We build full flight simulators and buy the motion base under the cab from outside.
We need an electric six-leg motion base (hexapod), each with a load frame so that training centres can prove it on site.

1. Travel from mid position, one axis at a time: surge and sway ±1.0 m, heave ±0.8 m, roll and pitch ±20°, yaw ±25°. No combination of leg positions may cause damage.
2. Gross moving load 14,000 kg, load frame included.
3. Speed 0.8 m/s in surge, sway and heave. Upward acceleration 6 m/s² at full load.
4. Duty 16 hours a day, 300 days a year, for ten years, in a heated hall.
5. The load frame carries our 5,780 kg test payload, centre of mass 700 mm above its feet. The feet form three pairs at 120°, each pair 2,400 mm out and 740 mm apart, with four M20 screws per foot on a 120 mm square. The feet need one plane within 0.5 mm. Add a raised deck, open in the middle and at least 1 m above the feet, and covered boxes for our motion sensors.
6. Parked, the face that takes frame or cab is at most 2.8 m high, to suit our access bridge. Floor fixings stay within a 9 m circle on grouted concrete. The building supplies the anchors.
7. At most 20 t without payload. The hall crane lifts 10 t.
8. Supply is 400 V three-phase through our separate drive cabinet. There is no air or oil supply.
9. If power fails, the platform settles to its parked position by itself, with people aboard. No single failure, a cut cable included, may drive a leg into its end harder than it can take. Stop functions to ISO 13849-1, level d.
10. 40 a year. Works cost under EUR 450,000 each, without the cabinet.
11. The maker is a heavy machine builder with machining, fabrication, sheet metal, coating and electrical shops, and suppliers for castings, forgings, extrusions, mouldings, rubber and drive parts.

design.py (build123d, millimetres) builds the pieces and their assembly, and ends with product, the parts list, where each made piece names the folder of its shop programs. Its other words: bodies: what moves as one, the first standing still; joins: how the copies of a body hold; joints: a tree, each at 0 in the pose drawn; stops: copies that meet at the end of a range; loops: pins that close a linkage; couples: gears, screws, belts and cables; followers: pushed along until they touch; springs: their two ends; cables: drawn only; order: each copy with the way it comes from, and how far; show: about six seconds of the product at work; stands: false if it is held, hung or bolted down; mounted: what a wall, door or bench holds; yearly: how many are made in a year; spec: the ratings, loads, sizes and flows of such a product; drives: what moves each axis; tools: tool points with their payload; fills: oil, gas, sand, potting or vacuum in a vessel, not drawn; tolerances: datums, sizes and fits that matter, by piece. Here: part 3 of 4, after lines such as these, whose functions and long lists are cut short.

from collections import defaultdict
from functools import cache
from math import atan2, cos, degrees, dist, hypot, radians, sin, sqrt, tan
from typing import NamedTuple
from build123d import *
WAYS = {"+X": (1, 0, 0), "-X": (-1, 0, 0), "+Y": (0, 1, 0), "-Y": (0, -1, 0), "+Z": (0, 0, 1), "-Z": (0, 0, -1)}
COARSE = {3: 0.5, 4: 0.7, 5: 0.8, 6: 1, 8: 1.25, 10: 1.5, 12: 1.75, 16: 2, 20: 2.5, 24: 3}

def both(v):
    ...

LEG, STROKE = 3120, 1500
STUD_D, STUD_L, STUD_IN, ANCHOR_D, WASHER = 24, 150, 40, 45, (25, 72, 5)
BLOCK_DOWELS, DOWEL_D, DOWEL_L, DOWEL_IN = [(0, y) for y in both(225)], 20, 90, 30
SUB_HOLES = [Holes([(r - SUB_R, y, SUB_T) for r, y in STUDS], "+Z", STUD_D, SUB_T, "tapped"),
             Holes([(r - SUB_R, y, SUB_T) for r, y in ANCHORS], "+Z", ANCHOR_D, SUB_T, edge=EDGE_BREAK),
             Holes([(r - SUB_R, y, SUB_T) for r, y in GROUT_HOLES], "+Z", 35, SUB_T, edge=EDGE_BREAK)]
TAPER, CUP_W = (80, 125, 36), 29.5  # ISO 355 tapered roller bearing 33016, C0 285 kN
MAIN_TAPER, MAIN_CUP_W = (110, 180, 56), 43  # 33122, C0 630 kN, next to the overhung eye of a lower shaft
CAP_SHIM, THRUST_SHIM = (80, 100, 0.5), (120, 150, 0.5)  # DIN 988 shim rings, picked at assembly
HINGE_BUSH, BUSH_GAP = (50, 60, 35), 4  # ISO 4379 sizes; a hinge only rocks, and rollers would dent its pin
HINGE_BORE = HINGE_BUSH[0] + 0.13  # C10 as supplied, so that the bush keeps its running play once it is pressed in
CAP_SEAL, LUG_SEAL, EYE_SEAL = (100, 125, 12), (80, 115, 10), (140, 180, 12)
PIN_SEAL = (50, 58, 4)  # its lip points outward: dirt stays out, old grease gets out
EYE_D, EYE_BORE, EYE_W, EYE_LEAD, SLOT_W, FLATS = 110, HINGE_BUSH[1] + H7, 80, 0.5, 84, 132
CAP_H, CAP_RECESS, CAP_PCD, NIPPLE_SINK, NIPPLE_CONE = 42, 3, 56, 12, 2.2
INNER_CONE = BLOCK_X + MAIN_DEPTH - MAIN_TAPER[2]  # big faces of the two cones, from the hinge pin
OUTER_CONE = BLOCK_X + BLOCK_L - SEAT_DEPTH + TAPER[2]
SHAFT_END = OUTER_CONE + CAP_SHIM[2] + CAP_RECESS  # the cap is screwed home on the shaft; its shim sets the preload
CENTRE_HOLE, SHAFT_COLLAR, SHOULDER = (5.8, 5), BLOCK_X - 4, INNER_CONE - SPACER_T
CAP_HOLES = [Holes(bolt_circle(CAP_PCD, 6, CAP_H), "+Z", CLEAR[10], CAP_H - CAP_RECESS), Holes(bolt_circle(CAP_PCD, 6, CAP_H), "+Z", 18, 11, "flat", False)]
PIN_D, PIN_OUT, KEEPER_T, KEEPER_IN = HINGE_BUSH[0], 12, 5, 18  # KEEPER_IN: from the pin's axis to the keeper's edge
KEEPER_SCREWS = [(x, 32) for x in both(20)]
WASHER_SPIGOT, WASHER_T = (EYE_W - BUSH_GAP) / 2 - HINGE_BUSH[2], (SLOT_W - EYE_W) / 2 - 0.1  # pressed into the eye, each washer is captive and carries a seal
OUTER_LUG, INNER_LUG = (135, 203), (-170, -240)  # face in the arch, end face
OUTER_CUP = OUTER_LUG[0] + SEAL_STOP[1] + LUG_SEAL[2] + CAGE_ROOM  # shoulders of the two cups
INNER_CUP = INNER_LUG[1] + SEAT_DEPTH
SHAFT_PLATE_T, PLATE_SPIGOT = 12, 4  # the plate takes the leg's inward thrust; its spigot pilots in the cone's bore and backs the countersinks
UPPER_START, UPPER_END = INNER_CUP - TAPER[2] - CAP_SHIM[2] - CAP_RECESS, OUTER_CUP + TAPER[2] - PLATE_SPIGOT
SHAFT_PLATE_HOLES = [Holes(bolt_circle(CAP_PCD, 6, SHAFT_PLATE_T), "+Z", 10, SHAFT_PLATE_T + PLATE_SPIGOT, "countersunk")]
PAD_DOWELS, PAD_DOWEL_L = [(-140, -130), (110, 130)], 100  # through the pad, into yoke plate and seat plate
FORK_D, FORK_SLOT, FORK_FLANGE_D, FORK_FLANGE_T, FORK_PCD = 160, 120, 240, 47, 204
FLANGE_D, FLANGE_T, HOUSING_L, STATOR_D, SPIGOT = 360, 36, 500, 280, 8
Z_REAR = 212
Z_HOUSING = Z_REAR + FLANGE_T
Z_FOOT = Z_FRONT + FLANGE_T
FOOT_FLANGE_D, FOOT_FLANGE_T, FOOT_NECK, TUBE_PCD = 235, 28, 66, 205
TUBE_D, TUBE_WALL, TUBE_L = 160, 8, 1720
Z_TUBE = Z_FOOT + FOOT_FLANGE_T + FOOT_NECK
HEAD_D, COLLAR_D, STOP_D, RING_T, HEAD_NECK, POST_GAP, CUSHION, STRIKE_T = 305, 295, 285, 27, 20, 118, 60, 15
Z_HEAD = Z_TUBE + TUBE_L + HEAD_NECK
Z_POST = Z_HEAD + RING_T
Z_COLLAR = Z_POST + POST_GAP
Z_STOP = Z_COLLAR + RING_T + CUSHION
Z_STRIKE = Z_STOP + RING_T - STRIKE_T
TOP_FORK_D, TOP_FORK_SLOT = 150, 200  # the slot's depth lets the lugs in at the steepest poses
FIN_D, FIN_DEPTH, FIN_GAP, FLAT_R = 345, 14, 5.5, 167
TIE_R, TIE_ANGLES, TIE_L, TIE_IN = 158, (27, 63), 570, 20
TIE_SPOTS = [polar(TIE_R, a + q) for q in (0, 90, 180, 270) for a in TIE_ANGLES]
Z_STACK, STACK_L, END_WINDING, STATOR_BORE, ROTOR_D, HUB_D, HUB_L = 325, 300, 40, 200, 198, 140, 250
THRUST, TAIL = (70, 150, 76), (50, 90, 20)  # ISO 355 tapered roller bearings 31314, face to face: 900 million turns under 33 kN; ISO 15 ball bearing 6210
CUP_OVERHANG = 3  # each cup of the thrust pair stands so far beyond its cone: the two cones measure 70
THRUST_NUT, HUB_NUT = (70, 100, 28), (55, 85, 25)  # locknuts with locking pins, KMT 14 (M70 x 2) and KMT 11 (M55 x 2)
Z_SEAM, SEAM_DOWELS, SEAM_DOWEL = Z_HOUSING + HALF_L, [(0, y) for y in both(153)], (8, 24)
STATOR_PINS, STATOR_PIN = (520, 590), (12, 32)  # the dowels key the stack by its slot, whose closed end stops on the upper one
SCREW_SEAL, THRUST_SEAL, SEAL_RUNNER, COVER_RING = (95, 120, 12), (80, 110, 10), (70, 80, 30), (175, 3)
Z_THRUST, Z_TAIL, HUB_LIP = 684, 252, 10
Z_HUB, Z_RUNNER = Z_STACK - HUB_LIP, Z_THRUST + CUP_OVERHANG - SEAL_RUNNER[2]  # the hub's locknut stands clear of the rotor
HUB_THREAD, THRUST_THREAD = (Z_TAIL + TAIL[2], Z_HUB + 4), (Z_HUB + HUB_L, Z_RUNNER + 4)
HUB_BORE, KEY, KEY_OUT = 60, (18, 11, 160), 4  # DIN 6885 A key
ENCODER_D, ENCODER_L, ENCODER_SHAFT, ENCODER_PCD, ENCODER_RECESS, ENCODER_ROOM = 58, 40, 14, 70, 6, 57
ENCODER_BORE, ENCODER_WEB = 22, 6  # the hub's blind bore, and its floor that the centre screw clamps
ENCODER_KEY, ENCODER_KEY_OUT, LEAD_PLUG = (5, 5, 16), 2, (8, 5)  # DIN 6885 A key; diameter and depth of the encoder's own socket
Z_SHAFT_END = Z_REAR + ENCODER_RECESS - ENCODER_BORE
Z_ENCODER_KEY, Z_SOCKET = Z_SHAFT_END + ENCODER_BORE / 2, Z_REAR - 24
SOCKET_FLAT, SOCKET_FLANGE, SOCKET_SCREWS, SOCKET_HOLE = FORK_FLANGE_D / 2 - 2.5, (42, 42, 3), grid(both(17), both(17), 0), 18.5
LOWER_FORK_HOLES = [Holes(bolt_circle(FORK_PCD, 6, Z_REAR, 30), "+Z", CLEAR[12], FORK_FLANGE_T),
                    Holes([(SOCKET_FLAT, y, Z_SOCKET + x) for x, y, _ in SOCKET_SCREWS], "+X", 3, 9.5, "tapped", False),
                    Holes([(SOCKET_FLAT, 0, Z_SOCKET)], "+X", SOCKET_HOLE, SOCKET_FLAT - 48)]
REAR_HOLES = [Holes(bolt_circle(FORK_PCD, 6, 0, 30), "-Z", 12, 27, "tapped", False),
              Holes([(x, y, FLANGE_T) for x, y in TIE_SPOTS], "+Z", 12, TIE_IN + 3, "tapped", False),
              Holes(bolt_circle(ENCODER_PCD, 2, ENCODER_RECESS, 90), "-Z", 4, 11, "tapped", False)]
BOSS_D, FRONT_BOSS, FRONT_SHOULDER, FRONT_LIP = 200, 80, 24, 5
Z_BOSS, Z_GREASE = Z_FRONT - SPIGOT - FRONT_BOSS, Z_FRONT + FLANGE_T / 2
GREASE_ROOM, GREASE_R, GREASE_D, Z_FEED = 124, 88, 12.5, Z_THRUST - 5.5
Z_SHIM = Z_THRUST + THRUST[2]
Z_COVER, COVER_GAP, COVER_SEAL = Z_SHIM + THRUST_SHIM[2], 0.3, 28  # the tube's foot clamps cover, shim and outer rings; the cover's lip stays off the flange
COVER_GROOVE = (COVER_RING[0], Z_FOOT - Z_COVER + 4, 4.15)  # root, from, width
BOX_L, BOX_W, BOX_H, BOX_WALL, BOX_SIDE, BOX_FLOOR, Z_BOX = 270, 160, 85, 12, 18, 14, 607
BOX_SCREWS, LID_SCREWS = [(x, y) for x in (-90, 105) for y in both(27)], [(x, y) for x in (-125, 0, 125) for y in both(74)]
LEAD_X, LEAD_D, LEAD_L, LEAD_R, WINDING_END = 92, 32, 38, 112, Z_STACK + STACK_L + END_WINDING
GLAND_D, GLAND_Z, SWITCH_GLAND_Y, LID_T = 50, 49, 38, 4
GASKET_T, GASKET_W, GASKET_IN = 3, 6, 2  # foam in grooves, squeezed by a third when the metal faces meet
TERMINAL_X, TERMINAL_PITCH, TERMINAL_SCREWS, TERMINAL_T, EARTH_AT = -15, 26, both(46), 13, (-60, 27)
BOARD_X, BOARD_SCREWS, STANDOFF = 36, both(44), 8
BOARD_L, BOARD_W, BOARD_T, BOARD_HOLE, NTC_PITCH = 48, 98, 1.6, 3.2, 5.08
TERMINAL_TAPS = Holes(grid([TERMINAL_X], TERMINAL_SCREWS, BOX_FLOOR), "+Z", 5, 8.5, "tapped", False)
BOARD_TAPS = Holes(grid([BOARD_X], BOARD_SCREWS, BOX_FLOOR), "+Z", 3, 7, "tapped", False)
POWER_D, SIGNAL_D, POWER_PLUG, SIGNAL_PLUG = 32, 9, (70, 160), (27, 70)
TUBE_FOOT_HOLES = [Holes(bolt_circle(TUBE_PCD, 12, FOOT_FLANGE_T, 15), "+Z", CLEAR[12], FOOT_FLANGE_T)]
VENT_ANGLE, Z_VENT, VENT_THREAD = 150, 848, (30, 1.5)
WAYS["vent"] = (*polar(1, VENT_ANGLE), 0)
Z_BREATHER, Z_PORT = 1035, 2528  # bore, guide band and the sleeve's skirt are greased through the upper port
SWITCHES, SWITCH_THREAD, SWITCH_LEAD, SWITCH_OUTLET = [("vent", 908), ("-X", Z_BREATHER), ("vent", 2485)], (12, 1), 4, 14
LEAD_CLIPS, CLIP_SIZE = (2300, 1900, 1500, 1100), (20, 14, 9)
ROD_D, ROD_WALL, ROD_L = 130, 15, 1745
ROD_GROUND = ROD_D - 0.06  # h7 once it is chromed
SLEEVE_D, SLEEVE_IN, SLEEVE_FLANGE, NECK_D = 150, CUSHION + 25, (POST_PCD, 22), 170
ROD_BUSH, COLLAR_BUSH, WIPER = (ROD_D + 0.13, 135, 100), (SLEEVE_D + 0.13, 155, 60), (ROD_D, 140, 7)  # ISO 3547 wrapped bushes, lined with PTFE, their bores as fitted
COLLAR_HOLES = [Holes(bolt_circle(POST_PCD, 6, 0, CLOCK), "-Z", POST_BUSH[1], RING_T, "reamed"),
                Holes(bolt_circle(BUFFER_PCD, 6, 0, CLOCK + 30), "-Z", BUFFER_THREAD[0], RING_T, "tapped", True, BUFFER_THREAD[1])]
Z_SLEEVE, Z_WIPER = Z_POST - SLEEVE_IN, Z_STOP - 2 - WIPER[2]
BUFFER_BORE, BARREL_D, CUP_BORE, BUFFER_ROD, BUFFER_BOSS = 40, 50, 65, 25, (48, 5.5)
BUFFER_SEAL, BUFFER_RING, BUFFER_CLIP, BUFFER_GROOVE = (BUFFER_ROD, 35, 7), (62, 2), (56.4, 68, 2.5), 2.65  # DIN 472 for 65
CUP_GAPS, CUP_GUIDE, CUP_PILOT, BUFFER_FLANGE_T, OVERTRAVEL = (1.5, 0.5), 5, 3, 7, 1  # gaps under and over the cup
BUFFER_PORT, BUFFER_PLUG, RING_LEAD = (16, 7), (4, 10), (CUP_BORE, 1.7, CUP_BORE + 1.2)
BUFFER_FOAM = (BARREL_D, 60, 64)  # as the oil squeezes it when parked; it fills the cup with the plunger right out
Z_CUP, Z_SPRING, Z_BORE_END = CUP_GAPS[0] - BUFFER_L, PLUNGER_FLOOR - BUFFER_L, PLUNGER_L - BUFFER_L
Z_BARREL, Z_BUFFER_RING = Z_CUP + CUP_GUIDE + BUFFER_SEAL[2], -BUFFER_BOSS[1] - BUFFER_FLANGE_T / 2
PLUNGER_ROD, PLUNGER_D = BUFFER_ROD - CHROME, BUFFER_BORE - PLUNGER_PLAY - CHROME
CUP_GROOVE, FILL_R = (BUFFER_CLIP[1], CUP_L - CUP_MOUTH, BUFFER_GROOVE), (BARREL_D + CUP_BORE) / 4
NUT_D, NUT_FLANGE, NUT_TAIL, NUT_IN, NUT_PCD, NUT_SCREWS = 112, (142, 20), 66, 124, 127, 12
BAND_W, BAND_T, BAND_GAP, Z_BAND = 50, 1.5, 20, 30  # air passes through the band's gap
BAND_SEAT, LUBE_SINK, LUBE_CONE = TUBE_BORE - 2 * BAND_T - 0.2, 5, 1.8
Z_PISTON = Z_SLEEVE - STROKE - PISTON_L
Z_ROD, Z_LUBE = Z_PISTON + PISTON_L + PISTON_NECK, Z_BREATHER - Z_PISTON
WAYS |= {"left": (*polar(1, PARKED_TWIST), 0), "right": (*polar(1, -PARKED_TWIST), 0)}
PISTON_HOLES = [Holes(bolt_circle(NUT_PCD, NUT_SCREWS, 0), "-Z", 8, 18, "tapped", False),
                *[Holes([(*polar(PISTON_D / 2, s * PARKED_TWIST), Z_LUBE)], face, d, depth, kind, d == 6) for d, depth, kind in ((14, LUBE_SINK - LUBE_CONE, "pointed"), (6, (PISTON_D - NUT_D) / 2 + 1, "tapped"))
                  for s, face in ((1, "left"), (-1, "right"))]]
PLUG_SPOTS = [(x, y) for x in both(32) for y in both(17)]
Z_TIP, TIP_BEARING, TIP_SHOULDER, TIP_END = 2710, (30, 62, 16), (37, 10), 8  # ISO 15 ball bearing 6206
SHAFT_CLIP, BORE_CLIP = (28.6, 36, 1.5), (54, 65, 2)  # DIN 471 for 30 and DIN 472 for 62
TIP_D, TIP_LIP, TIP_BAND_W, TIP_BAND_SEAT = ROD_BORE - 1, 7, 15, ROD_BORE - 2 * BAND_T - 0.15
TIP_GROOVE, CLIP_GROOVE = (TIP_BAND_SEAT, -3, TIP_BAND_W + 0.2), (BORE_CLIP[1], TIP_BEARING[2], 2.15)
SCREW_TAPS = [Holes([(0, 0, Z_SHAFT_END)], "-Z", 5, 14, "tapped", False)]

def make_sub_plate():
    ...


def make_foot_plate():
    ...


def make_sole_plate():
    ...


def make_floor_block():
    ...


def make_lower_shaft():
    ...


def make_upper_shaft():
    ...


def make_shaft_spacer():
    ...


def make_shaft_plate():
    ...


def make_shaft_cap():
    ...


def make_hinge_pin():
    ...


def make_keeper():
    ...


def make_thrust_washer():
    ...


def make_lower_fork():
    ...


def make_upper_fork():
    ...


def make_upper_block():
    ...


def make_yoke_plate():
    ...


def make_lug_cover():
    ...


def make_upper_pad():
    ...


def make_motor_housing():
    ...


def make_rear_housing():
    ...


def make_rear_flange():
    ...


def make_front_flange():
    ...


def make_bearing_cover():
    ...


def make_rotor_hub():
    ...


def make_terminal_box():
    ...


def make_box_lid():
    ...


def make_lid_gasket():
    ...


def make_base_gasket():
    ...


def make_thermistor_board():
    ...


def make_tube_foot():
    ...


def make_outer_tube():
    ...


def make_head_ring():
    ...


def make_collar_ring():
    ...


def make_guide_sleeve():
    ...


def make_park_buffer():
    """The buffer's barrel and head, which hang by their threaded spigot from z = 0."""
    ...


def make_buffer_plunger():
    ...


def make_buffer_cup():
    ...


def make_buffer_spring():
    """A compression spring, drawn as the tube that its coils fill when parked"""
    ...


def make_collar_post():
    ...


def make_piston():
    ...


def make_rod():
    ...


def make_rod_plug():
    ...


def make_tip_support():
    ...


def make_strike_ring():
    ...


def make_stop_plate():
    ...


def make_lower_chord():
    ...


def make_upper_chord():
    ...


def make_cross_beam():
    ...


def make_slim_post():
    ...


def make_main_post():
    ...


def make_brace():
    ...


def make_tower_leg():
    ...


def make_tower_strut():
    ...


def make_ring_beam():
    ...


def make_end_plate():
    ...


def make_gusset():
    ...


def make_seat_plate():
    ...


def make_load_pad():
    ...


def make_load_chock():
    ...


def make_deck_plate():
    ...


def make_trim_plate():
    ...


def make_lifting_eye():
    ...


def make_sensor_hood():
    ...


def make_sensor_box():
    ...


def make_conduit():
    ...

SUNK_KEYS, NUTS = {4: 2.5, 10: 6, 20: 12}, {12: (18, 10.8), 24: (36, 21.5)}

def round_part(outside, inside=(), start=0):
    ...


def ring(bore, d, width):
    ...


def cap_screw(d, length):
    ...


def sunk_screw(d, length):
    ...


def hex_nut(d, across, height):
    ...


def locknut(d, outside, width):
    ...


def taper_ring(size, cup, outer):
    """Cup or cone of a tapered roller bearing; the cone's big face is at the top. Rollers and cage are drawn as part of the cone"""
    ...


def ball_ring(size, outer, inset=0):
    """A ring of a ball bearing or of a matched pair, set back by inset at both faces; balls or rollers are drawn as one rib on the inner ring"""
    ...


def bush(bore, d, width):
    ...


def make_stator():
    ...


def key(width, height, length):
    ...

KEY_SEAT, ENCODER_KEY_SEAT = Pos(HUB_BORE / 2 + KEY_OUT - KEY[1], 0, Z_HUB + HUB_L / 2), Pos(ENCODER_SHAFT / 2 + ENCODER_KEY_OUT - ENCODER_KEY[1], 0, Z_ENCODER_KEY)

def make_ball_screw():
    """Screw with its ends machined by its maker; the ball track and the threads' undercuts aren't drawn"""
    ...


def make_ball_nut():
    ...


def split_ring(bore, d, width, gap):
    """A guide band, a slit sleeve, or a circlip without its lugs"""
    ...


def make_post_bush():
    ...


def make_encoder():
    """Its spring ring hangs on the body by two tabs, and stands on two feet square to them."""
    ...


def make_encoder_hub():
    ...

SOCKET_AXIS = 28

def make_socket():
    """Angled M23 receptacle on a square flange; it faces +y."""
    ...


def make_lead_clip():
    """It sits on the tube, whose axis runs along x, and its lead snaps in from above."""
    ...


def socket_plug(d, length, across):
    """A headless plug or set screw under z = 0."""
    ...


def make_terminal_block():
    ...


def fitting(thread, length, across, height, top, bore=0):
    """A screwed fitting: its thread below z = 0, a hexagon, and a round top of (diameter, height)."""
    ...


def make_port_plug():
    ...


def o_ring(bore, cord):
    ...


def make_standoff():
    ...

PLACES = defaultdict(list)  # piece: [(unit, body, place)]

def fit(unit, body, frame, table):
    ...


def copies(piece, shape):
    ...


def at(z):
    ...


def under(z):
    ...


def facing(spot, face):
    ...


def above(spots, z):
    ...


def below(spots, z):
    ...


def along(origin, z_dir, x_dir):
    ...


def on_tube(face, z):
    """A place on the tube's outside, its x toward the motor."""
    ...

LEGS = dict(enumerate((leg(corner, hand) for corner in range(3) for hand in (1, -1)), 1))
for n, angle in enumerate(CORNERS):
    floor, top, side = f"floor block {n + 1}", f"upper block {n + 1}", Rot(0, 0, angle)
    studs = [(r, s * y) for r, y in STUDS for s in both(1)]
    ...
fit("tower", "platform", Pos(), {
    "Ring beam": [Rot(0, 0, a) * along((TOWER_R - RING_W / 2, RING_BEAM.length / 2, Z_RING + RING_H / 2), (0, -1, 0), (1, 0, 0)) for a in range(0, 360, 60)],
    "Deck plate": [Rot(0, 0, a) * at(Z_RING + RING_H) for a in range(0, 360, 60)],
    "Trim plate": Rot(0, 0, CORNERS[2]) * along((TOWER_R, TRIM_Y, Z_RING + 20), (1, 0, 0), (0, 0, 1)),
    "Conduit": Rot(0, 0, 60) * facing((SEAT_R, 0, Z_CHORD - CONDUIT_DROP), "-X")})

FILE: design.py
for n, g in LEGS.items():
    lower, upper, actuator = f"lower joint {n}", f"upper joint {n}", f"leg {n}"
    cap = {"Shaft cap": Pos(), "Cap screw": above(CAP_HOLES[0].spots, CAP_H - CAP_HOLES[1].depth)}
    eye = {piece: [along((0, s * y, 0), (0, s, 0), (1, 0, 0)) for s in both(1)]
           for piece, y in (("Hinge bush", BUSH_GAP / 2), ("Thrust washer", EYE_W / 2), ("Pin seal", EYE_W / 2 - WASHER_SPIGOT))}

    shaft = along(g.lower, g.lower_swivel, g.lower_pin.cross(g.lower_swivel))
    main, end = under(INNER_CONE + MAIN_TAPER[2]), at(OUTER_CONE - TAPER[2])
    fit(lower, f"lower shaft {n}", shaft, {"Lower shaft": Pos(), "Shaft spacer": at(SHOULDER), "Main cone": main, "Swivel cone": end, "Cap shim": at(OUTER_CONE), **eye})
    fit(lower, f"lower shaft {n}", shaft * at(SHAFT_END - CAP_RECESS), cap)
    fit(lower, "base", shaft, {"Main cup": main, "Swivel cup": end, "Eye seal": under(SHOULDER - 1), "Cap seal": at(OUTER_CONE + 1)})

    shaft = along(g.upper, g.upper_swivel, g.upper_pin.cross(g.upper_swivel))
    tapers = [under(INNER_CUP), at(OUTER_CUP)]
    fit(upper, f"upper shaft {n}", shaft, {"Upper shaft": Pos(), "Swivel cone": tapers, "Cap shim": under(INNER_CUP - TAPER[2]), **eye})
    fit(upper, f"upper shaft {n}", shaft * under(UPPER_START + CAP_RECESS), cap)
    fit(upper, f"upper shaft {n}", shaft * at(UPPER_END + PLATE_SPIGOT), {"Shaft plate": Pos(), "Plate screw": above(SHAFT_PLATE_HOLES[0].spots, SHAFT_PLATE_T - 0.2)})
    fit(upper, "platform", shaft, {"Swivel cup": tapers, "Cap seal": under(INNER_CUP - TAPER[2] - 1), "Lug seal": [under(INNER_LUG[0] - 2), at(OUTER_LUG[0] + 2)]})

    # Each pin's keeper sits on the underside of its fork
    for unit, body, centre, pin, root in ((lower, f"cylinder {n}", g.lower, g.lower_pin, g.way), (upper, f"rod {n}", g.upper, g.upper_pin, -g.way)):
        out = pin * (1 if pin.Z < 0 else -1)
        fit(unit, body, along(centre, out, root.cross(out)), {
            "Hinge pin": Pos(), "Keeper": at(FLATS / 2), "Keeper screw": above(KEEPER_SCREWS, FLATS / 2 + KEEPER_T),
            "Block nipple": at(FLATS / 2 + PIN_OUT)})

    socket = along((SOCKET_FLAT, 0, Z_SOCKET), (1, 0, 0), (0, 0, -1))
    fit(actuator, f"cylinder {n}", g.cylinder, {
        "Lower fork": Pos(), "Fork screw": below(LOWER_FORK_HOLES[0].spots, Z_REAR - FORK_FLANGE_T),
        "Encoder socket": socket, "Socket screw": [socket * screw for screw in above(SOCKET_SCREWS, SOCKET_FLANGE[2])],
        "Encoder plug": socket * facing((0, 25, SOCKET_AXIS), "+Y"), "Lead plug": facing((ENCODER_D / 2, 0, Z_SOCKET), "+X"),
        "Encoder": at(Z_REAR + ENCODER_RECESS), "Encoder screw": below(REAR_HOLES[2].spots, Z_REAR + ENCODER_RECESS - 3),
        "Rear flange": at(Z_REAR), "Tail outer ring": at(Z_TAIL), "Rear housing": at(Z_HOUSING), "Motor housing": at(Z_SEAM), "Stator": at(Z_STACK),
        "Housing dowel": above(SEAM_DOWELS, Z_SEAM - SEAM_DOWEL[1] / 2),
        "Stator pin": [facing((STATOR_PIN[1] - FLAT_R, 0, z), "-X") for z in STATOR_PINS],
        "Tie rod": above(TIE_SPOTS, Z_HOUSING - TIE_IN + TIE_L), "Tie nut": above(TIE_SPOTS, Z_FOOT),
        "Front flange": at(Z_BOSS), "Thrust outer ring": at(Z_THRUST), "Thrust shim": at(Z_SHIM), "Bearing cover": at(Z_COVER), "Screw seal": at(Z_COVER + COVER_SEAL - SCREW_SEAL[2]),
        "Thrust seal": at(Z_BOSS + FRONT_LIP), "Flange nipple": facing((-FLANGE_D / 2, 0, Z_GREASE), "-X"),
        "Grease plug": Pos(-GREASE_R, 0, 0) * under(Z_BOSS), "Feed plug": facing((-BOSS_D / 2, 0, Z_FEED), "-X"),
        "Cover O-ring": at(Z_COVER + COVER_GROOVE[1] + COVER_GROOVE[2] / 2),
        "Tube foot": at(Z_FOOT), "Tube screw": above(TUBE_FOOT_HOLES[0].spots, Z_FOOT + FOOT_FLANGE_T), "Outer tube": at(Z_TUBE),
        "Breather": facing((TUBE_D / 2, 0, Z_BREATHER), "+X"), "Port plug": facing((TUBE_D / 2, 0, Z_PORT), "+X"), "Vent filter": on_tube("vent", Z_VENT),
        "Limit switch": [on_tube(*spot) for spot in SWITCHES], "Lead clip": [on_tube("vent", z) for z in LEAD_CLIPS]})
    # The collar is clocked to the parked rod
    posts, buffers = (holes.spots for holes in COLLAR_HOLES)
    fit(actuator, f"cylinder {n}", g.rod, {
        "Head ring": at(Z_HEAD), "Collar post": above(posts, Z_POST), "Stop plate": at(Z_STOP), "Post screw": below(posts, Z_HEAD) + above(posts, Z_STOP + RING_T)})
    fit(actuator, f"sleeve {n}", g.rod, {
        "Guide sleeve": at(Z_SLEEVE), "Rod bush": at(Z_WIPER - ROD_BUSH[2]), "Wiper": at(Z_WIPER), "Buffer plunger": above(buffers, Z_POST + SLEEVE_FLANGE[1])})
    fit(actuator, f"collar {n}", g.rod, {
        "Collar ring": at(Z_COLLAR), "Collar bush": at(Z_COLLAR), "Post bush": above(posts, Z_COLLAR)})
    for buffer in above(buffers, Z_COLLAR):
        fit(actuator, f"collar {n}", g.rod * buffer, {
            "Park buffer": Pos(), "Buffer O-ring": at(Z_BUFFER_RING), "Buffer foam": at(Z_BARREL + CUP_PILOT + 1), "Buffer spring": at(Z_SPRING), "Buffer cup": at(Z_CUP),
            "Buffer seal": at(Z_CUP + CUP_GUIDE), "Buffer circlip": at(-BUFFER_BOSS[1]), "Buffer plug": Pos(FILL_R, 0, 0) * under(Z_CUP + 0.2)})
    box = g.cylinder * along((-FLAT_R, 0, Z_BOX), (-1, 0, 0), (0, 0, 1))
    fit(actuator, f"cylinder {n}", box, {
        "Terminal box": Pos(), "Box screw": above(BOX_SCREWS, BOX_FLOOR), "Base gasket": at(GASKET_IN - GASKET_T), "Lid gasket": at(BOX_H - GASKET_IN), "Box lid": at(BOX_H),
        "Lid screw": above(LID_SCREWS, BOX_H + LID_T), "Lead sleeve": Pos(LEAD_X, 0, BOX_FLOOR), "Earth stud": Pos(*EARTH_AT, BOX_FLOOR),
        "Cable gland": facing((-BOX_L / 2, 0, GLAND_Z), "-X"), "Gland nut": along((BOX_WALL - BOX_L / 2, 0, GLAND_Z), (1, 0, 0), (0, 1, 0)),
        "Switch gland": facing((BOX_L / 2, SWITCH_GLAND_Y, GLAND_Z), "+X"),
        "Terminal block": Pos(TERMINAL_X, 0, BOX_FLOOR), "Terminal screw": above(TERMINAL_TAPS.spots, BOX_FLOOR + TERMINAL_T),
        "Standoff": above(BOARD_TAPS.spots, BOX_FLOOR), "Thermistor board": Pos(BOARD_X, 0, BOX_FLOOR + STANDOFF),
        "Board screw": above(BOARD_TAPS.spots, BOX_FLOOR + STANDOFF + BOARD_T)})
    fit(actuator, f"screw {n}", g.cylinder, {
        "Ball screw": Pos(), "Thrust inner ring": at(Z_THRUST), "Seal runner": at(Z_RUNNER), "Thrust locknut": under(Z_RUNNER), "Tail inner ring": at(Z_TAIL),
        "Key": KEY_SEAT, "Encoder key": ENCODER_KEY_SEAT, "Rotor hub": under(Z_HUB + HUB_L), "Rotor": at(Z_STACK), "Hub locknut": under(Z_HUB),
        "Encoder hub": at(Z_REAR + ENCODER_RECESS), "Centre screw": under(Z_SHAFT_END - ENCODER_WEB), "Tip inner ring": at(Z_TIP), "Shaft circlip": at(Z_TIP + TIP_BEARING[2])})
    fit(actuator, f"tip support {n}", g.cylinder * at(Z_TIP), {
        "Tip support": Pos(), "Tip outer ring": Pos(), "Bore circlip": at(CLIP_GROOVE[1]), "Tip band": at(TIP_GROOVE[1] + 0.1)})
    fit(actuator, f"rod {n}", g.rod, {
        "Ball nut": at(Z_PISTON), "Nut screw": below(PISTON_HOLES[0].spots, Z_PISTON - NUT_FLANGE[1]), "Piston": at(Z_PISTON), "Guide band": at(Z_PISTON + Z_BAND + 0.1),
        "Nut nipple": [at(Z_PISTON) * facing(holes.spots[0], holes.face) * at(-LUBE_SINK) for holes in PISTON_HOLES[1:3]],
        "Rod": at(Z_ROD), "Rod plug": at(Z_ROD + ROD_L), "Strike ring": at(Z_STRIKE), "Upper fork": under(LEG), "Rod screw": above(PLUG_SPOTS, LEG - TOP_FORK_SLOT)})

# The cables' ways over the floor; each ends in a plug that the cabinet's lead takes
POWER_RUNS = {1: [(2180, 480), (2120, 1000), (1800, 1450), (1340, 1720), (340, 2150), (-250, 2600), (-150, 3200), (400, 3700)],
              2: [(2180, -480), (2300, -860), (2940, -1000), (3620, -920), (3940, -690), (4030, -30), (4000, 720), (3300, 2000), (2000, 3300), (1400, 3700)],
              3: [(-1500, 1650), (-1900, 1560), (-2330, 2040), (-2610, 2680), (-2570, 3070), (-2000, 3520), (-1200, 3900), (-500, 4000)],
              4: [(-700, 2060), (-400, 1900), (-100, 2050), (-350, 2500), (-330, 3200), (0, 3800)],
              5: [(-1150, -1900, 110), (-970, -1950), (-640, -2140), (-300, -2430), (-240, -2650), (-340, -2940), (-520, -3300)],
              6: [(-1600, -1540), (-1660, -1050), (-1720, -220), (-1750, 780), (-1730, 1150)]}
SIGNAL_DROPS = {1: [(2890, 460, 230), (2870, 580, 110), (2790, 690, 68), (2600, 760, 68), (2370, 740, 72), (2240, 660, 50)],  # over a floor block's plates, by the leg's hand
                -1: [(2800, -110, 470), (2650, -60, 250), (2540, -120, 90), (2370, -170, 72), (2240, -170, 50)]}
SIGNAL_RUNS = {1: [(2130, 720), (2200, 1300), (2500, 1900), (2850, 2350)],
               2: [(2110, -30), (2030, 600), (2120, 1300), (2430, 1950), (2770, 2420)],
               3: [(-1680, 1440), (-2000, 1520), (-2420, 2040), (-2700, 2680), (-2650, 3110), (-2050, 3600), (-1200, 3990), (-500, 4100)],
               4: [(-900, 1880), (-620, 1950), (-480, 2400), (-450, 3200), (-150, 3800)],
               5: [(-750, -2050), (-1130, -1760), (-900, -1560), (-300, -1130), (790, 100), (1940, 1330), (2700, 2480)],
               6: [(-1150, -1720), (-900, -1530), (-320, -1110), (770, 120), (1900, 1350), (2620, 2540)]}


def on_floor(run, size):
    """Where the plug at the end of a run lies, its cable end first."""
    return Plane((*run[-1], size[0] / 2), z_dir=Vector(run[-1]) - Vector(run[-2])).location


for n in LEGS:
    fit(f"cables {n}", "base", Pos(), {"Power plug": on_floor(POWER_RUNS[n], POWER_PLUG), "Feedback plug": on_floor(SIGNAL_RUNS[n], SIGNAL_PLUG)})

if __name__ == "__main__":
    assembly = Compound(children=[
        *copies("Sub-plate", make_sub_plate()),  # Sub-plate
        *copies("Floor stud", round_part([(STUD_D, STUD_L)], start=-STUD_L)),  # Floor stud
        *copies("Floor washer", ring(*WASHER)),  # Floor washer
        *copies("Floor nut", hex_nut(STUD_D, *NUTS[STUD_D])),  # Floor nut
        *copies("Foot plate", make_foot_plate()),  # Foot plate
        *copies("Sole plate", make_sole_plate()),  # Sole plate
        *copies("Floor block", make_floor_block()),  # Floor block
        *copies("Block screw", sunk_screw(20, 100)),  # Block screw
        *copies("Block dowel", round_part([(DOWEL_D, DOWEL_L)])),  # Block dowel
        *copies("Block nipple", fitting(10, 5.5, 11, 3, (6.5, 7))),  # Block nipple
        *copies("Flange nipple", fitting(14, 7, 17, 4, (6.5, 8))),  # Flange nipple
        *copies("Grease nipple", fitting(6, 5.5, 7, 3, (6, 7))),  # Grease nipple
        *copies("Lower shaft", make_lower_shaft()),  # Lower shaft
        *copies("Upper shaft", make_upper_shaft()),  # Upper shaft
        *copies("Swivel cone", taper_ring(TAPER, CUP_W, False)),  # Swivel cone
        *copies("Swivel cup", taper_ring(TAPER, CUP_W, True)),  # Swivel cup
        *copies("Main cone", taper_ring(MAIN_TAPER, MAIN_CUP_W, False)),  # Main cone
        *copies("Main cup", taper_ring(MAIN_TAPER, MAIN_CUP_W, True)),  # Main cup
        *copies("Eye seal", ring(*EYE_SEAL)),  # Eye seal
        *copies("Cap seal", ring(*CAP_SEAL)),  # Cap seal
        *copies("Lug seal", ring(*LUG_SEAL)),  # Lug seal
        *copies("Cap shim", ring(*CAP_SHIM)),  # Cap shim
        *copies("Shaft cap", make_shaft_cap()),  # Shaft cap
        *copies("Cap screw", cap_screw(10, 45)),  # Cap screw
        *copies("Shaft spacer", make_shaft_spacer()),  # Shaft spacer
        *copies("Shaft plate", make_shaft_plate()),  # Shaft plate
        *copies("Plate screw", sunk_screw(10, 30)),  # Plate screw
        *copies("Hinge bush", bush(HINGE_BORE, *HINGE_BUSH[1:])),  # Hinge bush
        *copies("Hinge pin", make_hinge_pin()),  # Hinge pin
        *copies("Thrust washer", make_thrust_washer()),  # Thrust washer
        *copies("Pin seal", ring(*PIN_SEAL)),  # Pin seal
        *copies("Keeper", make_keeper()),  # Keeper
        *copies("Keeper screw", cap_screw(6, 16)),  # Keeper screw
        *copies("Lower fork", make_lower_fork()),  # Lower fork
        *copies("Fork screw", cap_screw(12, 70)),  # Fork screw
        *copies("Encoder socket", make_socket()),  # Encoder socket
        *copies("Socket screw", cap_screw(3, 10)),  # Socket screw
        *copies("Lead plug", round_part([LEAD_PLUG, (10, 8)], start=-LEAD_PLUG[1])),  # Lead plug
        *copies("Encoder key", key(*ENCODER_KEY)),  # Encoder key
        *copies("Encoder plug", round_part([(27, 24), (25, 36), (18, 10)], [(23, 12), (0, 58)])),  # Encoder plug
        *copies("Encoder", make_encoder()),  # Encoder
        *copies("Encoder hub", make_encoder_hub()),  # Encoder hub
        *copies("Centre screw", cap_screw(5, 16)),  # Centre screw
        *copies("Encoder screw", cap_screw(4, 12)),  # Encoder screw
        *copies("Rear flange", make_rear_flange()),  # Rear flange
        *copies("Tail inner ring", ball_ring(TAIL, False)),  # Tail inner ring
        *copies("Tail outer ring", ball_ring(TAIL, True)),  # Tail outer ring
        *copies("Motor housing", make_motor_housing()),  # Motor housing
        *copies("Rear housing", make_rear_housing()),  # Rear housing
        *copies("Housing dowel", round_part([SEAM_DOWEL])),  # Housing dowel
        *copies("Stator", make_stator()),  # Stator
        *copies("Stator pin", round_part([STATOR_PIN])),  # Stator pin
        *copies("Rotor", ring(HUB_D, ROTOR_D, STACK_L)),  # Rotor
        *copies("Rotor hub", make_rotor_hub()),  # Rotor hub
        *copies("Key", key(*KEY)),  # Key
        *copies("Hub locknut", locknut(*HUB_NUT)),  # Hub locknut
        *copies("Tie rod", round_part([(12, TIE_L)], start=-TIE_L)),  # Tie rod
        *copies("Tie nut", hex_nut(12, *NUTS[12])),  # Tie nut
        *copies("Front flange", make_front_flange()),  # Front flange
        *copies("Grease plug", socket_plug(14, 10, 7)),  # Grease plug
        *copies("Feed plug", socket_plug(6, 6, 3)),  # Feed plug
        *copies("Thrust inner ring", ball_ring(THRUST, False, CUP_OVERHANG)),  # Thrust inner ring
        *copies("Thrust outer ring", ball_ring(THRUST, True)),  # Thrust outer ring
        *copies("Seal runner", ring(*SEAL_RUNNER)),  # Seal runner
        *copies("Thrust seal", ring(*THRUST_SEAL)),  # Thrust seal
        *copies("Thrust locknut", locknut(*THRUST_NUT)),  # Thrust locknut
        *copies("Thrust shim", ring(*THRUST_SHIM)),  # Thrust shim
        *copies("Bearing cover", make_bearing_cover()),  # Bearing cover
        *copies("Screw seal", ring(*SCREW_SEAL)),  # Screw seal
        *copies("Cover O-ring", o_ring(*COVER_RING)),  # Cover O-ring
        *copies("Terminal box", make_terminal_box()),  # Terminal box
        *copies("Base gasket", make_base_gasket()),  # Base gasket
        *copies("Box screw", cap_screw(6, 25)),  # Box screw
        *copies("Lead sleeve", round_part([(LEAD_D + 0.4, LEAD_L), (LEAD_D + 6, 3)], [(LEAD_D - 4, LEAD_L + 3)], -LEAD_L)),  # Lead sleeve
        *copies("Earth stud", fitting(8, BOX_FLOOR + 12, 17, 8, (8, 14))),  # Earth stud
        *copies("Lid gasket", make_lid_gasket()),  # Lid gasket
        *copies("Box lid", make_box_lid()),  # Box lid
        *copies("Lid screw", cap_screw(5, 16)),  # Lid screw
        *copies("Cable gland", fitting(GLAND_D, BOX_WALL + 8, 55, 22, (48, 22), POWER_D)),  # Cable gland
        *copies("Gland nut", hex_nut(GLAND_D, 57, 6)),  # Gland nut
        *copies("Switch gland", fitting(20, 9, 24, 6, (22, 14), 11)),  # Switch gland
        *copies("Terminal block", make_terminal_block()),  # Terminal block
        *copies("Terminal screw", cap_screw(5, 20)),  # Terminal screw
        *copies("Standoff", make_standoff()),  # Standoff
        *copies("Thermistor board", make_thermistor_board()),  # Thermistor board
        *copies("Board screw", cap_screw(3, 6)),  # Board screw
        *copies("Tube foot", make_tube_foot()),  # Tube foot
        *copies("Tube screw", cap_screw(12, 50)),  # Tube screw
        *copies("Outer tube", make_outer_tube()),  # Outer tube
        *copies("Breather", fitting(16, 7, 22, 8, (22, 14))),  # Breather
        *copies("Port plug", make_port_plug()),  # Port plug
        *copies("Vent filter", fitting(VENT_THREAD[0], 11, 36, 8, (40, 32))),  # Vent filter
        *copies("Limit switch", fitting(SWITCH_THREAD[0], 7, 17, 4, (SWITCH_THREAD[0], SWITCH_OUTLET))),  # Limit switch
        *copies("Lead clip", make_lead_clip()),  # Lead clip
        *copies("Head ring", make_head_ring()),  # Head ring
        *copies("Guide sleeve", make_guide_sleeve()),  # Guide sleeve
        *copies("Rod bush", bush(*ROD_BUSH)),  # Rod bush
        *copies("Wiper", ring(ROD_GROUND, *WIPER[1:])),  # Wiper
        *copies("Park buffer", make_park_buffer()),  # Park buffer
        *copies("Buffer plunger", make_buffer_plunger()),  # Buffer plunger
        *copies("Buffer cup", make_buffer_cup()),  # Buffer cup
        *copies("Buffer spring", make_buffer_spring()),  # Buffer spring
        *copies("Buffer seal", ring(PLUNGER_ROD, *BUFFER_SEAL[1:])),  # Buffer seal
        *copies("Buffer O-ring", o_ring(*BUFFER_RING)),  # Buffer O-ring
        *copies("Buffer foam", split_ring(*BUFFER_FOAM, BUFFER_PORT[0])),  # Buffer foam
        *copies("Buffer circlip", split_ring(*BUFFER_CLIP, 14)),  # Buffer circlip
        *copies("Buffer plug", sunk_screw(*BUFFER_PLUG)),  # Buffer plug
        *copies("Collar ring", make_collar_ring()),  # Collar ring
        *copies("Collar bush", bush(*COLLAR_BUSH)),  # Collar bush
        *copies("Post bush", make_post_bush()),  # Post bush
        *copies("Collar post", make_collar_post()),  # Collar post
        *copies("Post screw", cap_screw(12, 50)),  # Post screw
        *copies("Ball screw", make_ball_screw()),  # Ball screw
        *copies("Ball nut", make_ball_nut()),  # Ball nut
        *copies("Nut screw", cap_screw(8, 35)),  # Nut screw
        *copies("Tip support", make_tip_support()),  # Tip support
        *copies("Tip inner ring", ball_ring(TIP_BEARING, False)),  # Tip inner ring
        *copies("Tip outer ring", ball_ring(TIP_BEARING, True)),  # Tip outer ring
        *copies("Shaft circlip", split_ring(*SHAFT_CLIP, 4)),  # Shaft circlip
        *copies("Bore circlip", split_ring(*BORE_CLIP, 14)),  # Bore circlip
        *copies("Tip band", split_ring(TIP_BAND_SEAT, TIP_BAND_SEAT + 2 * BAND_T, TIP_BAND_W, 3)),  # Tip band
        *copies("Piston", make_piston()),  # Piston
        *copies("Guide band", split_ring(BAND_SEAT, BAND_SEAT + 2 * BAND_T, BAND_W, BAND_GAP)),  # Guide band
        *copies("Nut nipple", fitting(6, 6, 7, 2.5, (6, 0.5))),  # Nut nipple
        *copies("Rod", make_rod()),  # Rod
        *copies("Rod plug", make_rod_plug()),  # Rod plug
        *copies("Strike ring", make_strike_ring()),  # Strike ring
        *copies("Stop plate", make_stop_plate()),  # Stop plate
        *copies("Upper fork", make_upper_fork()),  # Upper fork
        *copies("Rod screw", cap_screw(16, 80)),  # Rod screw
        *copies("Upper block", make_upper_block()),  # Upper block
        *copies("Yoke plate", make_yoke_plate()),  # Yoke plate
        *copies("Lug dowel", round_part([(16, 50)])),  # Lug dowel
        *copies("Lug screw", sunk_screw(20, 90)),  # Lug screw
        *copies("Lug cover", make_lug_cover()),  # Lug cover
        *copies("Cover screw", sunk_screw(10, 30)),  # Cover screw
        *copies("Upper pad", make_upper_pad()),  # Upper pad
        *copies("Yoke screw", cap_screw(16, 90)),  # Yoke screw
        *copies("Pad screw", sunk_screw(20, 90)),  # Pad screw
        *copies("Pad dowel", round_part([(DOWEL_D, PAD_DOWEL_L)])),  # Pad dowel
        *copies("Seat plate", make_seat_plate()),  # Seat plate
        *copies("Gusset", make_gusset()),  # Gusset
        *copies("Lower chord", make_lower_chord()),  # Lower chord
        *copies("Upper chord", make_upper_chord()),  # Upper chord
        *copies("Cross beam", make_cross_beam()),  # Cross beam
        *copies("Slim post", make_slim_post()),  # Slim post
        *copies("Main post", make_main_post()),  # Main post
        *copies("Brace", make_brace()),  # Brace

        *copies("End plate", make_end_plate()),  # End plate
        *copies("Tower leg", make_tower_leg()),  # Tower leg
        *copies("Tower strut", make_tower_strut()),  # Tower strut
        *copies("Ring beam", make_ring_beam()),  # Ring beam
        *copies("Deck plate", make_deck_plate()),  # Deck plate
        *copies("Trim plate", make_trim_plate()),  # Trim plate
        *copies("Lifting eye", make_lifting_eye()),  # Lifting eye
        *copies("Load pad", make_load_pad()),  # Load pad
        *copies("Load chock", make_load_chock()),  # Load chock
        *copies("Chock screw", sunk_screw(10, 40)),  # Chock screw
        *copies("Sensor hood", make_sensor_hood()),  # Sensor hood
        *copies("Hood screw", cap_screw(6, 10)),  # Hood screw
        *copies("Sensor box", make_sensor_box()),  # Sensor box
        *copies("Sheet screw", round_part([(4.8, 13), (9.5, 3.7)], start=-13)),  # Sheet screw
        *copies("Conduit", make_conduit()),  # Conduit
        *copies("Power plug", round_part([(44, 30, 56), (POWER_PLUG[0], POWER_PLUG[1] - 30)], [(0, POWER_PLUG[1] - 25), (58, 25)])),  # Power plug
        *copies("Feedback plug", round_part([(18, 10), (SIGNAL_PLUG[0], SIGNAL_PLUG[1] - 10)], [(0, SIGNAL_PLUG[1] - 12), (23, 12)])),  # Feedback plug
    ])


# ================================================================ The product
def entries(unit, piece):
    return [(f"{piece}-{k}", place) for k, (owner, _, place) in enumerate(PLACES[piece], 1) if unit in (None, owner)]


def named(unit, *pieces):
    return [name for piece in pieces for name, _ in entries(unit, piece)]


def one(unit, piece):
    return named(unit, piece)[0]


def joined(unit, first, second, kind):
    return [[a, b, kind] for a in named(unit, first) for b in named(unit, second)]


def turn(place, way):
    return [round(v, 6) for v in (place * Pos(way)).position - place.position]


def put(unit, piece, travel, way="+Z", pick=slice(None), mate=None):
    """Steps that bring a unit's copies of a piece in from their own side `way`; a mate comes with each."""
    steps = defaultdict(list)
    for k, (name, place) in list(enumerate(entries(unit, piece)))[pick]:
        steps[tuple(turn(place, WAYS[way]))] += [name, named(unit, mate)[k]] if mate else [name]
    return [{"put": names, "from": list(side), "travel": travel} for side, names in steps.items()]


def put_round(unit, piece, travel, g, pick=slice(None)):
    """Like put, for copies that stand round a leg: each half comes in from its own side."""
    sides = defaultdict(list)
    for name, place in entries(unit, piece)[pick]:
        sides[(place.position - g.lower).dot(g.lower_pin) > 0].append(name)
    return [{"put": names, "path": [[v * travel for v in turn(place, WAYS["+Z"])], list(g.lower_pin * (350 if side else -350))]} for side, names in sides.items()]


def lay(names, side=(0, 0, 1), travel=300):
    return [{"put": [name], "from": list(side), "travel": travel} for name in names]


def wound(unit, piece):
    return [{"put": named(unit, piece), "in_place": "wound"}]


def eye_joins(joint, shaft):
    seals = [[seal, washer, "press"] for seal, washer in zip(named(joint, "Pin seal"), named(joint, "Thrust washer"))]
    return seals + [[name, one(joint, shaft), "press"] for name in named(joint, "Hinge bush", "Thrust washer")]


def eye_steps(joint):
    return put(joint, "Hinge bush", 45) + put(joint, "Thrust washer", 10) + put(joint, "Pin seal", 10)


def pin_steps(joint, way):
    return put(joint, "Hinge pin", 150, way) + put(joint, "Keeper", 10, "+Y") + put(joint, "Keeper screw", 25) + put(joint, "Block nipple", 12)


def group(name, first, *steps):
    return {"group": name, "steps": [{"put": first}, *(step for some in steps for step in some)]}


def male(d, pitch, z0, z1):
    return {"male": True, "d": d, "pitch": pitch, "from": [0, 0, z0], "to": [0, 0, z1]}


def female(d, pitch, z0, z1):
    return {**male(d, pitch, z0, z1), "male": False}


def tapped(*groups):
    return [{"male": False, "d": h.d, "pitch": h.pitch, "from": list(spot), "to": list(Vector(spot) - Vector(WAYS[h.face]) * h.depth)} for h in groups for spot in h.spots]


def bought(name, material="steel C45", finish="steel", **more):
    return {"bought": name, "material": material, "finish": finish, **more}


BLACK, GREY, BRIGHT, RUBBER = "#17171a paint", "#303033 paint", "nickel", "black rubber"
S355, ALLOY, ALUMINIUM, BRONZE, RACE = "structural steel S355", "alloy steel 42CrMo4", "aluminium 6061-T6", "phosphor bronze", "bearing steel 100Cr6"
FRAME = ["Seat plate", "Gusset", "Lower chord", "Upper chord", "Cross beam", "Slim post", "Main post", "Brace", "End plate", "Tower leg", "Tower strut",
         "Ring beam", "Deck plate", "Trim plate", "Lifting eye", "Load pad"]
MADE = [(S355, "steel", ["Sub-plate", "Piston"]), (S355, GREY, FRAME), (S355, "chrome", ["Rod", "Rod plug"]),
        (S355, BLACK, ["Foot plate", "Sole plate", "Floor block", "Rear flange", "Front flange", "Tube foot", "Outer tube", "Head ring"]),
        (ALLOY, BLACK, ["Collar ring", "Stop plate"]), (S355, "#85878a paint", ["Conduit"]),
        (S355, BRIGHT, ["Upper block", "Yoke plate", "Lug cover", "Upper pad"]), (S355, "blackened steel", ["Keeper", "Load chock"]),
        (ALLOY, "blackened steel", ["Lower shaft", "Upper shaft", "Lower fork", "Upper fork", "Strike ring", "Guide sleeve"]),
        ("steel C45", BRIGHT, ["Shaft cap", "Collar post"]), ("steel C45", "steel", ["Bearing cover", "Rotor hub", "Tip support", "Shaft spacer", "Shaft plate"]),
        (RACE, "steel", ["Hinge pin"]), (BRONZE, "bronze", ["Thrust washer"]),
        ("aluminium 6063-T6", BLACK, ["Motor housing", "Rear housing"]), (ALUMINIUM, BLACK, ["Terminal box", "Box lid"]),
        ("foam", RUBBER, ["Lid gasket", "Base gasket"]), ("FR4", "green", ["Thermistor board"]), ("aluminium 5052-H32", "aluminium", ["Sensor hood", "Sensor box"]),
        (ALLOY, "blackened steel", ["Park buffer"]), (ALLOY, "chrome", ["Buffer plunger"]), (ALUMINIUM, "black anodised aluminium", ["Buffer cup"]), ("spring steel", "steel", ["Buffer spring"])]
# Socket cap screws are class 12.9, studs and tie rods 8.8; all are set with thread locker
STANDARD = {"Floor stud": f"ROD M24x{STUD_L}", "Floor nut": "ISO4032 M24", "Block dowel": f"ISO2338 {DOWEL_D}x{DOWEL_L}", "Cap screw": "ISO4762 M10x45",
            "Keeper screw": "ISO4762 M6x16", "Fork screw": "ISO4762 M12x70", "Encoder screw": "ISO4762 M4x12", "Tie rod": f"ROD M12x{TIE_L}", "Tie nut": "ISO4032 M12",
            "Stator pin": "ISO2338 12x32", "Box screw": "ISO4762 M6x25", "Lid screw": "ISO4762 M5x16", "Terminal screw": "ISO4762 M5x20", "Board screw": "ISO4762 M3x6", "Tube screw": "ISO4762 M12x50",
            "Post screw": "ISO4762 M12x50", "Nut screw": "ISO4762 M8x35", "Pad dowel": f"ISO2338 {DOWEL_D}x{PAD_DOWEL_L}", "Rod screw": "ISO4762 M16x80",
            "Lug dowel": "ISO2338 16x50", "Cover screw": "ISO10642 M10x30", "Yoke screw": "ISO4762 M16x90",
            "Centre screw": "ISO4762 M5x16", "Hood screw": "ISO4762 M6x10", "Sheet screw": "TAPPING 4.8x13", "Cover O-ring": "ORING 175x3",
            "Plate screw": "ISO10642 M10x30", "Chock screw": "ISO10642 M10x40", "Socket screw": "ISO4762 M3x10", "Housing dowel": "ISO2338 8x24", "Feed plug": "ISO4026 M6x6",
            "Buffer plug": "ISO10642 M4x10"}
MOTOR = "frameless servo motor 400 V, 450 N m continuous at stall, 850 N m and 180 A peak, 1200 rpm, with winding thermistor"
BALL_SCREW, ENCODER = "ball screw 80 x 40, ISO 3408, with preloaded flanged nut and grease port", "two-channel absolute multi-turn safety encoder SIL 3, 5 V, keyed 14 mm blind hollow shaft, with spring stator coupling"
TAPERED, MAIN_TAPERED, THRUST_SET = "tapered roller bearing 33016", "tapered roller bearing 33122", "tapered roller bearing 31314, matched pair DF 70 x 150 x 76, cones 70 wide"
TAIL_BEARING, TIP_SET = "ball bearing 6210-2RS", "ball bearing 6206-2RS"
UNITS = {
    "Floor washer": bought("large washer ISO 7093 M24", finish="zinc steel"),
    **{name: bought(f"countersunk socket screw M20 x {length}, class 10.9", ALLOY, "blackened steel", threads=[male(20, COARSE[20], 52 - length, -length)])
       for name, length in (("Block screw", 100), ("Lug screw", 90), ("Pad screw", 90))},
    "Grease nipple": bought("grease nipple DIN 71412 A M6", finish="zinc steel", threads=[male(6, 1, 0, -5.5)]),
    "Block nipple": bought("grease nipple DIN 71412 A M10 x 1", finish="zinc steel", threads=[male(10, 1, 0, -5.5)]),
    "Flange nipple": bought("cone grease nipple M14 x 1.5", finish="zinc steel", threads=[male(14, 1.5, 0, -7)]),
    "Swivel cone": bought(TAPERED, RACE, grams=1070), "Swivel cup": bought(TAPERED, RACE, grams=550),
    "Main cone": bought(MAIN_TAPERED, RACE, grams=3700), "Main cup": bought(MAIN_TAPERED, RACE, grams=1800),
    "Eye seal": bought("shaft seal 140 x 180 x 12", "rubber NBR", RUBBER), "Pin seal": bought("sealing ring G 50 x 58 x 4", "rubber NBR", RUBBER),
    "Thrust seal": bought("shaft seal 80 x 110 x 10", "rubber FKM", RUBBER), "Seal runner": bought("hardened and ground ring IR 70 x 80 x 30", RACE),
    "Tip inner ring": bought(TIP_SET, RACE, grams=90), "Tip outer ring": bought(TIP_SET, RACE, grams=110),
    "Shaft circlip": bought("circlip DIN 471 30 x 1.5", "spring steel", flexible=True), "Bore circlip": bought("circlip DIN 472 62 x 2", "spring steel", flexible=True),
    "Nut nipple": bought("flush grease nipple DIN 3405 A M6", finish="zinc steel", threads=[male(6, 1, 0, -6)]),
    "Cap seal": bought("shaft seal 100 x 125 x 12", "rubber NBR", RUBBER), "Lug seal": bought("shaft seal 80 x 115 x 10", "rubber NBR", RUBBER),
    "Screw seal": bought("shaft seal 95 x 120 x 12", "rubber NBR", RUBBER), "Wiper": bought("metal-cased rod wiper 130 x 140 x 7", "rubber NBR", RUBBER),
    "Grease plug": bought("hexagon socket pipe plug DIN 906 M14 x 1.5", finish="zinc steel", threads=[male(14, 1.5, 0, -10)]),
    "Thrust locknut": bought("locknut with locking pins KMT 14", threads=[female(THRUST_NUT[0], 2, 0, THRUST_NUT[2])]),
    "Hub locknut": bought("locknut with locking pins KMT 11", threads=[female(HUB_NUT[0], 2, 0, HUB_NUT[2])]),
    "Cap shim": bought("shim ring DIN 988 80 x 100 x 0.5", "spring steel"), "Thrust shim": bought("shim ring DIN 988 120 x 150 x 0.5", "spring steel"),
    "Hinge bush": bought("filament-wound PTFE-lined plain bearing bush 50 x 60 x 35, bore C10 before fitting, 240 MPa static, may be greased", "phenolic laminate", "brown plastic", grams=60),
    "Key": bought("parallel key DIN 6885 A 18 x 11 x 160"), "Encoder key": bought("parallel key DIN 6885 A 5 x 5 x 16"),
    "Tail inner ring": bought(TAIL_BEARING, RACE, grams=220), "Tail outer ring": bought(TAIL_BEARING, RACE, grams=240),
    "Thrust inner ring": bought(THRUST_SET, RACE, grams=3700), "Thrust outer ring": bought(THRUST_SET, RACE, grams=2400),
    "Stator": bought(MOTOR, "electrical steel M270-35A", "copper", grams=78000), "Rotor": bought(MOTOR, "electrical steel M270-35A", grams=35000),
    "Ball screw": bought(BALL_SCREW, RACE, grams=83000, threads=[male(THRUST_NUT[0], 2, *THRUST_THREAD), male(HUB_NUT[0], 2, *HUB_THREAD), *tapped(*SCREW_TAPS)]),
    "Ball nut": bought(BALL_SCREW, RACE, grams=8000),
    "Encoder": bought(ENCODER, ALUMINIUM, "aluminium", grams=250), "Encoder hub": bought(ENCODER, grams=60),
    "Encoder socket": bought("angled M23 signal receptacle with a sealed four-hole flange, 12 pins, keyed", "zinc", BRIGHT, grams=130,
                             threads=[{"male": True, "d": 23, "pitch": 1, "from": [0, 25, SOCKET_AXIS], "to": [0, 37, SOCKET_AXIS]}]),
    "Lead plug": bought("latching encoder plug, 12 pins, keyed", "PBT-GF30", "black plastic", grams=3),
    "Encoder plug": bought("M23 signal plug, 12 pins, keyed", "zinc", BRIGHT, grams=120, threads=[female(23, 1, 0, 12)]),
    "Feedback plug": bought("M23 signal plug, 12 pins, keyed, for the cabinet's lead", "zinc", BRIGHT, grams=120),
    "Power plug": bought("round motor power plug 630 V 200 A, 4 + 10 pins, keyed, screw-locked", "zinc", BRIGHT, grams=1100),
    "Cable gland": bought("EMC cable gland M50 x 1.5, long thread", "brass C360", BRIGHT, grams=330, threads=[male(GLAND_D, 1.5, 0, -BOX_WALL - 8)]),
    "Switch gland": bought("cable gland M20 x 1.5 with an insert for three leads", "brass C360", BLACK, grams=45, threads=[male(20, 1.5, 0, -9)]),
    "Limit switch": bought("inductive proximity switch M12 x 1 with locknut and angled lead, flush, 4 mm, 24 V 10 mA, NO and NC outputs", "brass C360", BLACK, grams=25, threads=[male(*SWITCH_THREAD, 0, -7)]),
    "Lead clip": bought("adhesive cable clip for a 4 mm lead", "PA6", "black plastic"),
    "Vent filter": bought("breather filter M30 x 1.5, 40 um, 1000 L/min at 0.03 bar", "PA6-GF30", "black plastic", grams=50, threads=[male(*VENT_THREAD, 0, -11)]),
    "Gland nut": bought("gland locknut M50 x 1.5", "brass C360", BRIGHT, threads=[female(GLAND_D, 1.5, 0, 6)]),
    "Terminal block": bought("stud terminal board 690 V 200 A, U V W", "bakelite", "brown plastic", grams=220),  # its nuts and the cores' lugs aren't drawn
    "Earth stud": bought("earthing stud M8 with serrated collar", "brass C360", "brass", threads=[male(8, COARSE[8], 0, -BOX_FLOOR - 12)]),
    "Lead sleeve": bought("sleeve grommet for a 32 hole, 38 long", "silicone", "red rubber"),
    "Standoff": bought("hexagon standoff M3 x 8, male and female", "brass C360", "brass", threads=[male(3, 0.5, 0, -6), female(3, 0.5, STANDOFF, STANDOFF - 6.5)]),
    "Breather": bought("sintered breather filter M16 x 1.5", "brass C360", "brass", threads=[male(16, 1.5, 0, -7)]),
    "Port plug": bought("short screw plug M16 x 1.5 with a collar", finish="zinc steel", threads=[male(16, 1.5, 0, -7)]),
    "Guide band": bought("bronze-filled PTFE guide band 50 x 1.5, cut from the roll", "PTFE", "brown plastic", flexible=True),
    "Tip band": bought("bronze-filled PTFE guide band 15 x 1.5, cut from the roll", "PTFE", "brown plastic", flexible=True),
    "Rod bush": bought("self-lubricating PTFE-lined wrapped bush ISO 3547 130 x 135 x 100", BRONZE, "bronze"),
    "Collar bush": bought("self-lubricating PTFE-lined wrapped bush ISO 3547 150 x 155 x 60", BRONZE, "bronze"),
    "Post bush": bought("self-lubricating PTFE-lined flanged bush ISO 3547 22 x 25 x 20", BRONZE, "bronze"),
    "Buffer seal": bought("metal-cased damper rod seal with a dust lip, 25 x 35 x 7", "rubber NBR", RUBBER), "Buffer circlip": bought("circlip DIN 472 65 x 2.5", "spring steel", flexible=True),
    "Buffer O-ring": {"bought": "ORING 62x2", "finish": RUBBER}, "Buffer foam": bought("oil-proof closed-cell NBR foam tube 50 x 65, cut to length and slit", "foam", RUBBER)}
pieces = {name: {"folder": name.lower().replace(" ", "_").replace("-", "_"), "material": material, "finish": finish} for material, finish, names in MADE for name in names}
PLATED = ("Floor nut", "Cap screw", "Yoke screw", "Post screw", "Sheet screw", "Hood screw")
pieces |= {name: {"bought": size, "finish": "zinc steel" if name in PLATED else "blackened steel"} for name, size in STANDARD.items()} | UNITS
for name, taps in (("Sub-plate", SUB_HOLES[0]), ("Rear flange", REAR_HOLES[1])):  # for the studs and tie rods
    pieces[name]["threads"] = tapped(taps)

bodies = {"base": []}
for piece, spots in PLACES.items():
    for k, (_, body, _) in enumerate(spots, 1):
        bodies.setdefault(body, []).append(f"{piece}-{k}")

joins, joints, loops, couples, followers, stops, springs, drives, cables, order = ([] for _ in range(10))

# ---- Floor blocks, each built on the bench with its two swivel shafts
for c in range(3):
    unit = f"floor block {c + 1}"
    block, halves = one(unit, "Floor block"), named(unit, "Sub-plate")
    joins += [[*halves, "weld"], *joined(unit, "Block dowel", "Floor block", "press")]  # the beads in the bevels aren't drawn
    swivels = []
    for n in (n for n, g in LEGS.items() if g.corner == c):
        joint = f"lower joint {n}"
        joins += [[name, block, "press"] for name in named(joint, "Main cup", "Swivel cup", "Eye seal", "Cap seal")]
        joins += [[name, one(joint, "Lower shaft"), "press"] for name in named(joint, "Main cone", "Swivel cone")] + eye_joins(joint, "Lower shaft")
        order.append(group(f"lower shaft {n}", named(joint, "Lower shaft"), eye_steps(joint), put(joint, "Shaft spacer", 330), put(joint, "Main cone", 320, "-Z")))
        swivels += [*put(joint, "Main cup", 90), *put(joint, "Swivel cup", 55), *lay([f"@lower shaft {n}"], -LEGS[n].lower_swivel, 350), *put(joint, "Swivel cone", 55),
                    *put(joint, "Eye seal", 170), *put(joint, "Cap seal", 20), *put(joint, "Cap shim", 20), *put(joint, "Shaft cap", 20), *put(joint, "Cap screw", 60)]
    order += [group(unit, [block], put(unit, "Block dowel", 40, "-Z"), put(unit, "Block nipple", 25), swivels,
                    put(unit, "Sole plate", 70, "-Z"), put(unit, "Foot plate", 40, "-Z"), put(unit, "Block screw", 110)), *lay(halves, travel=100)]
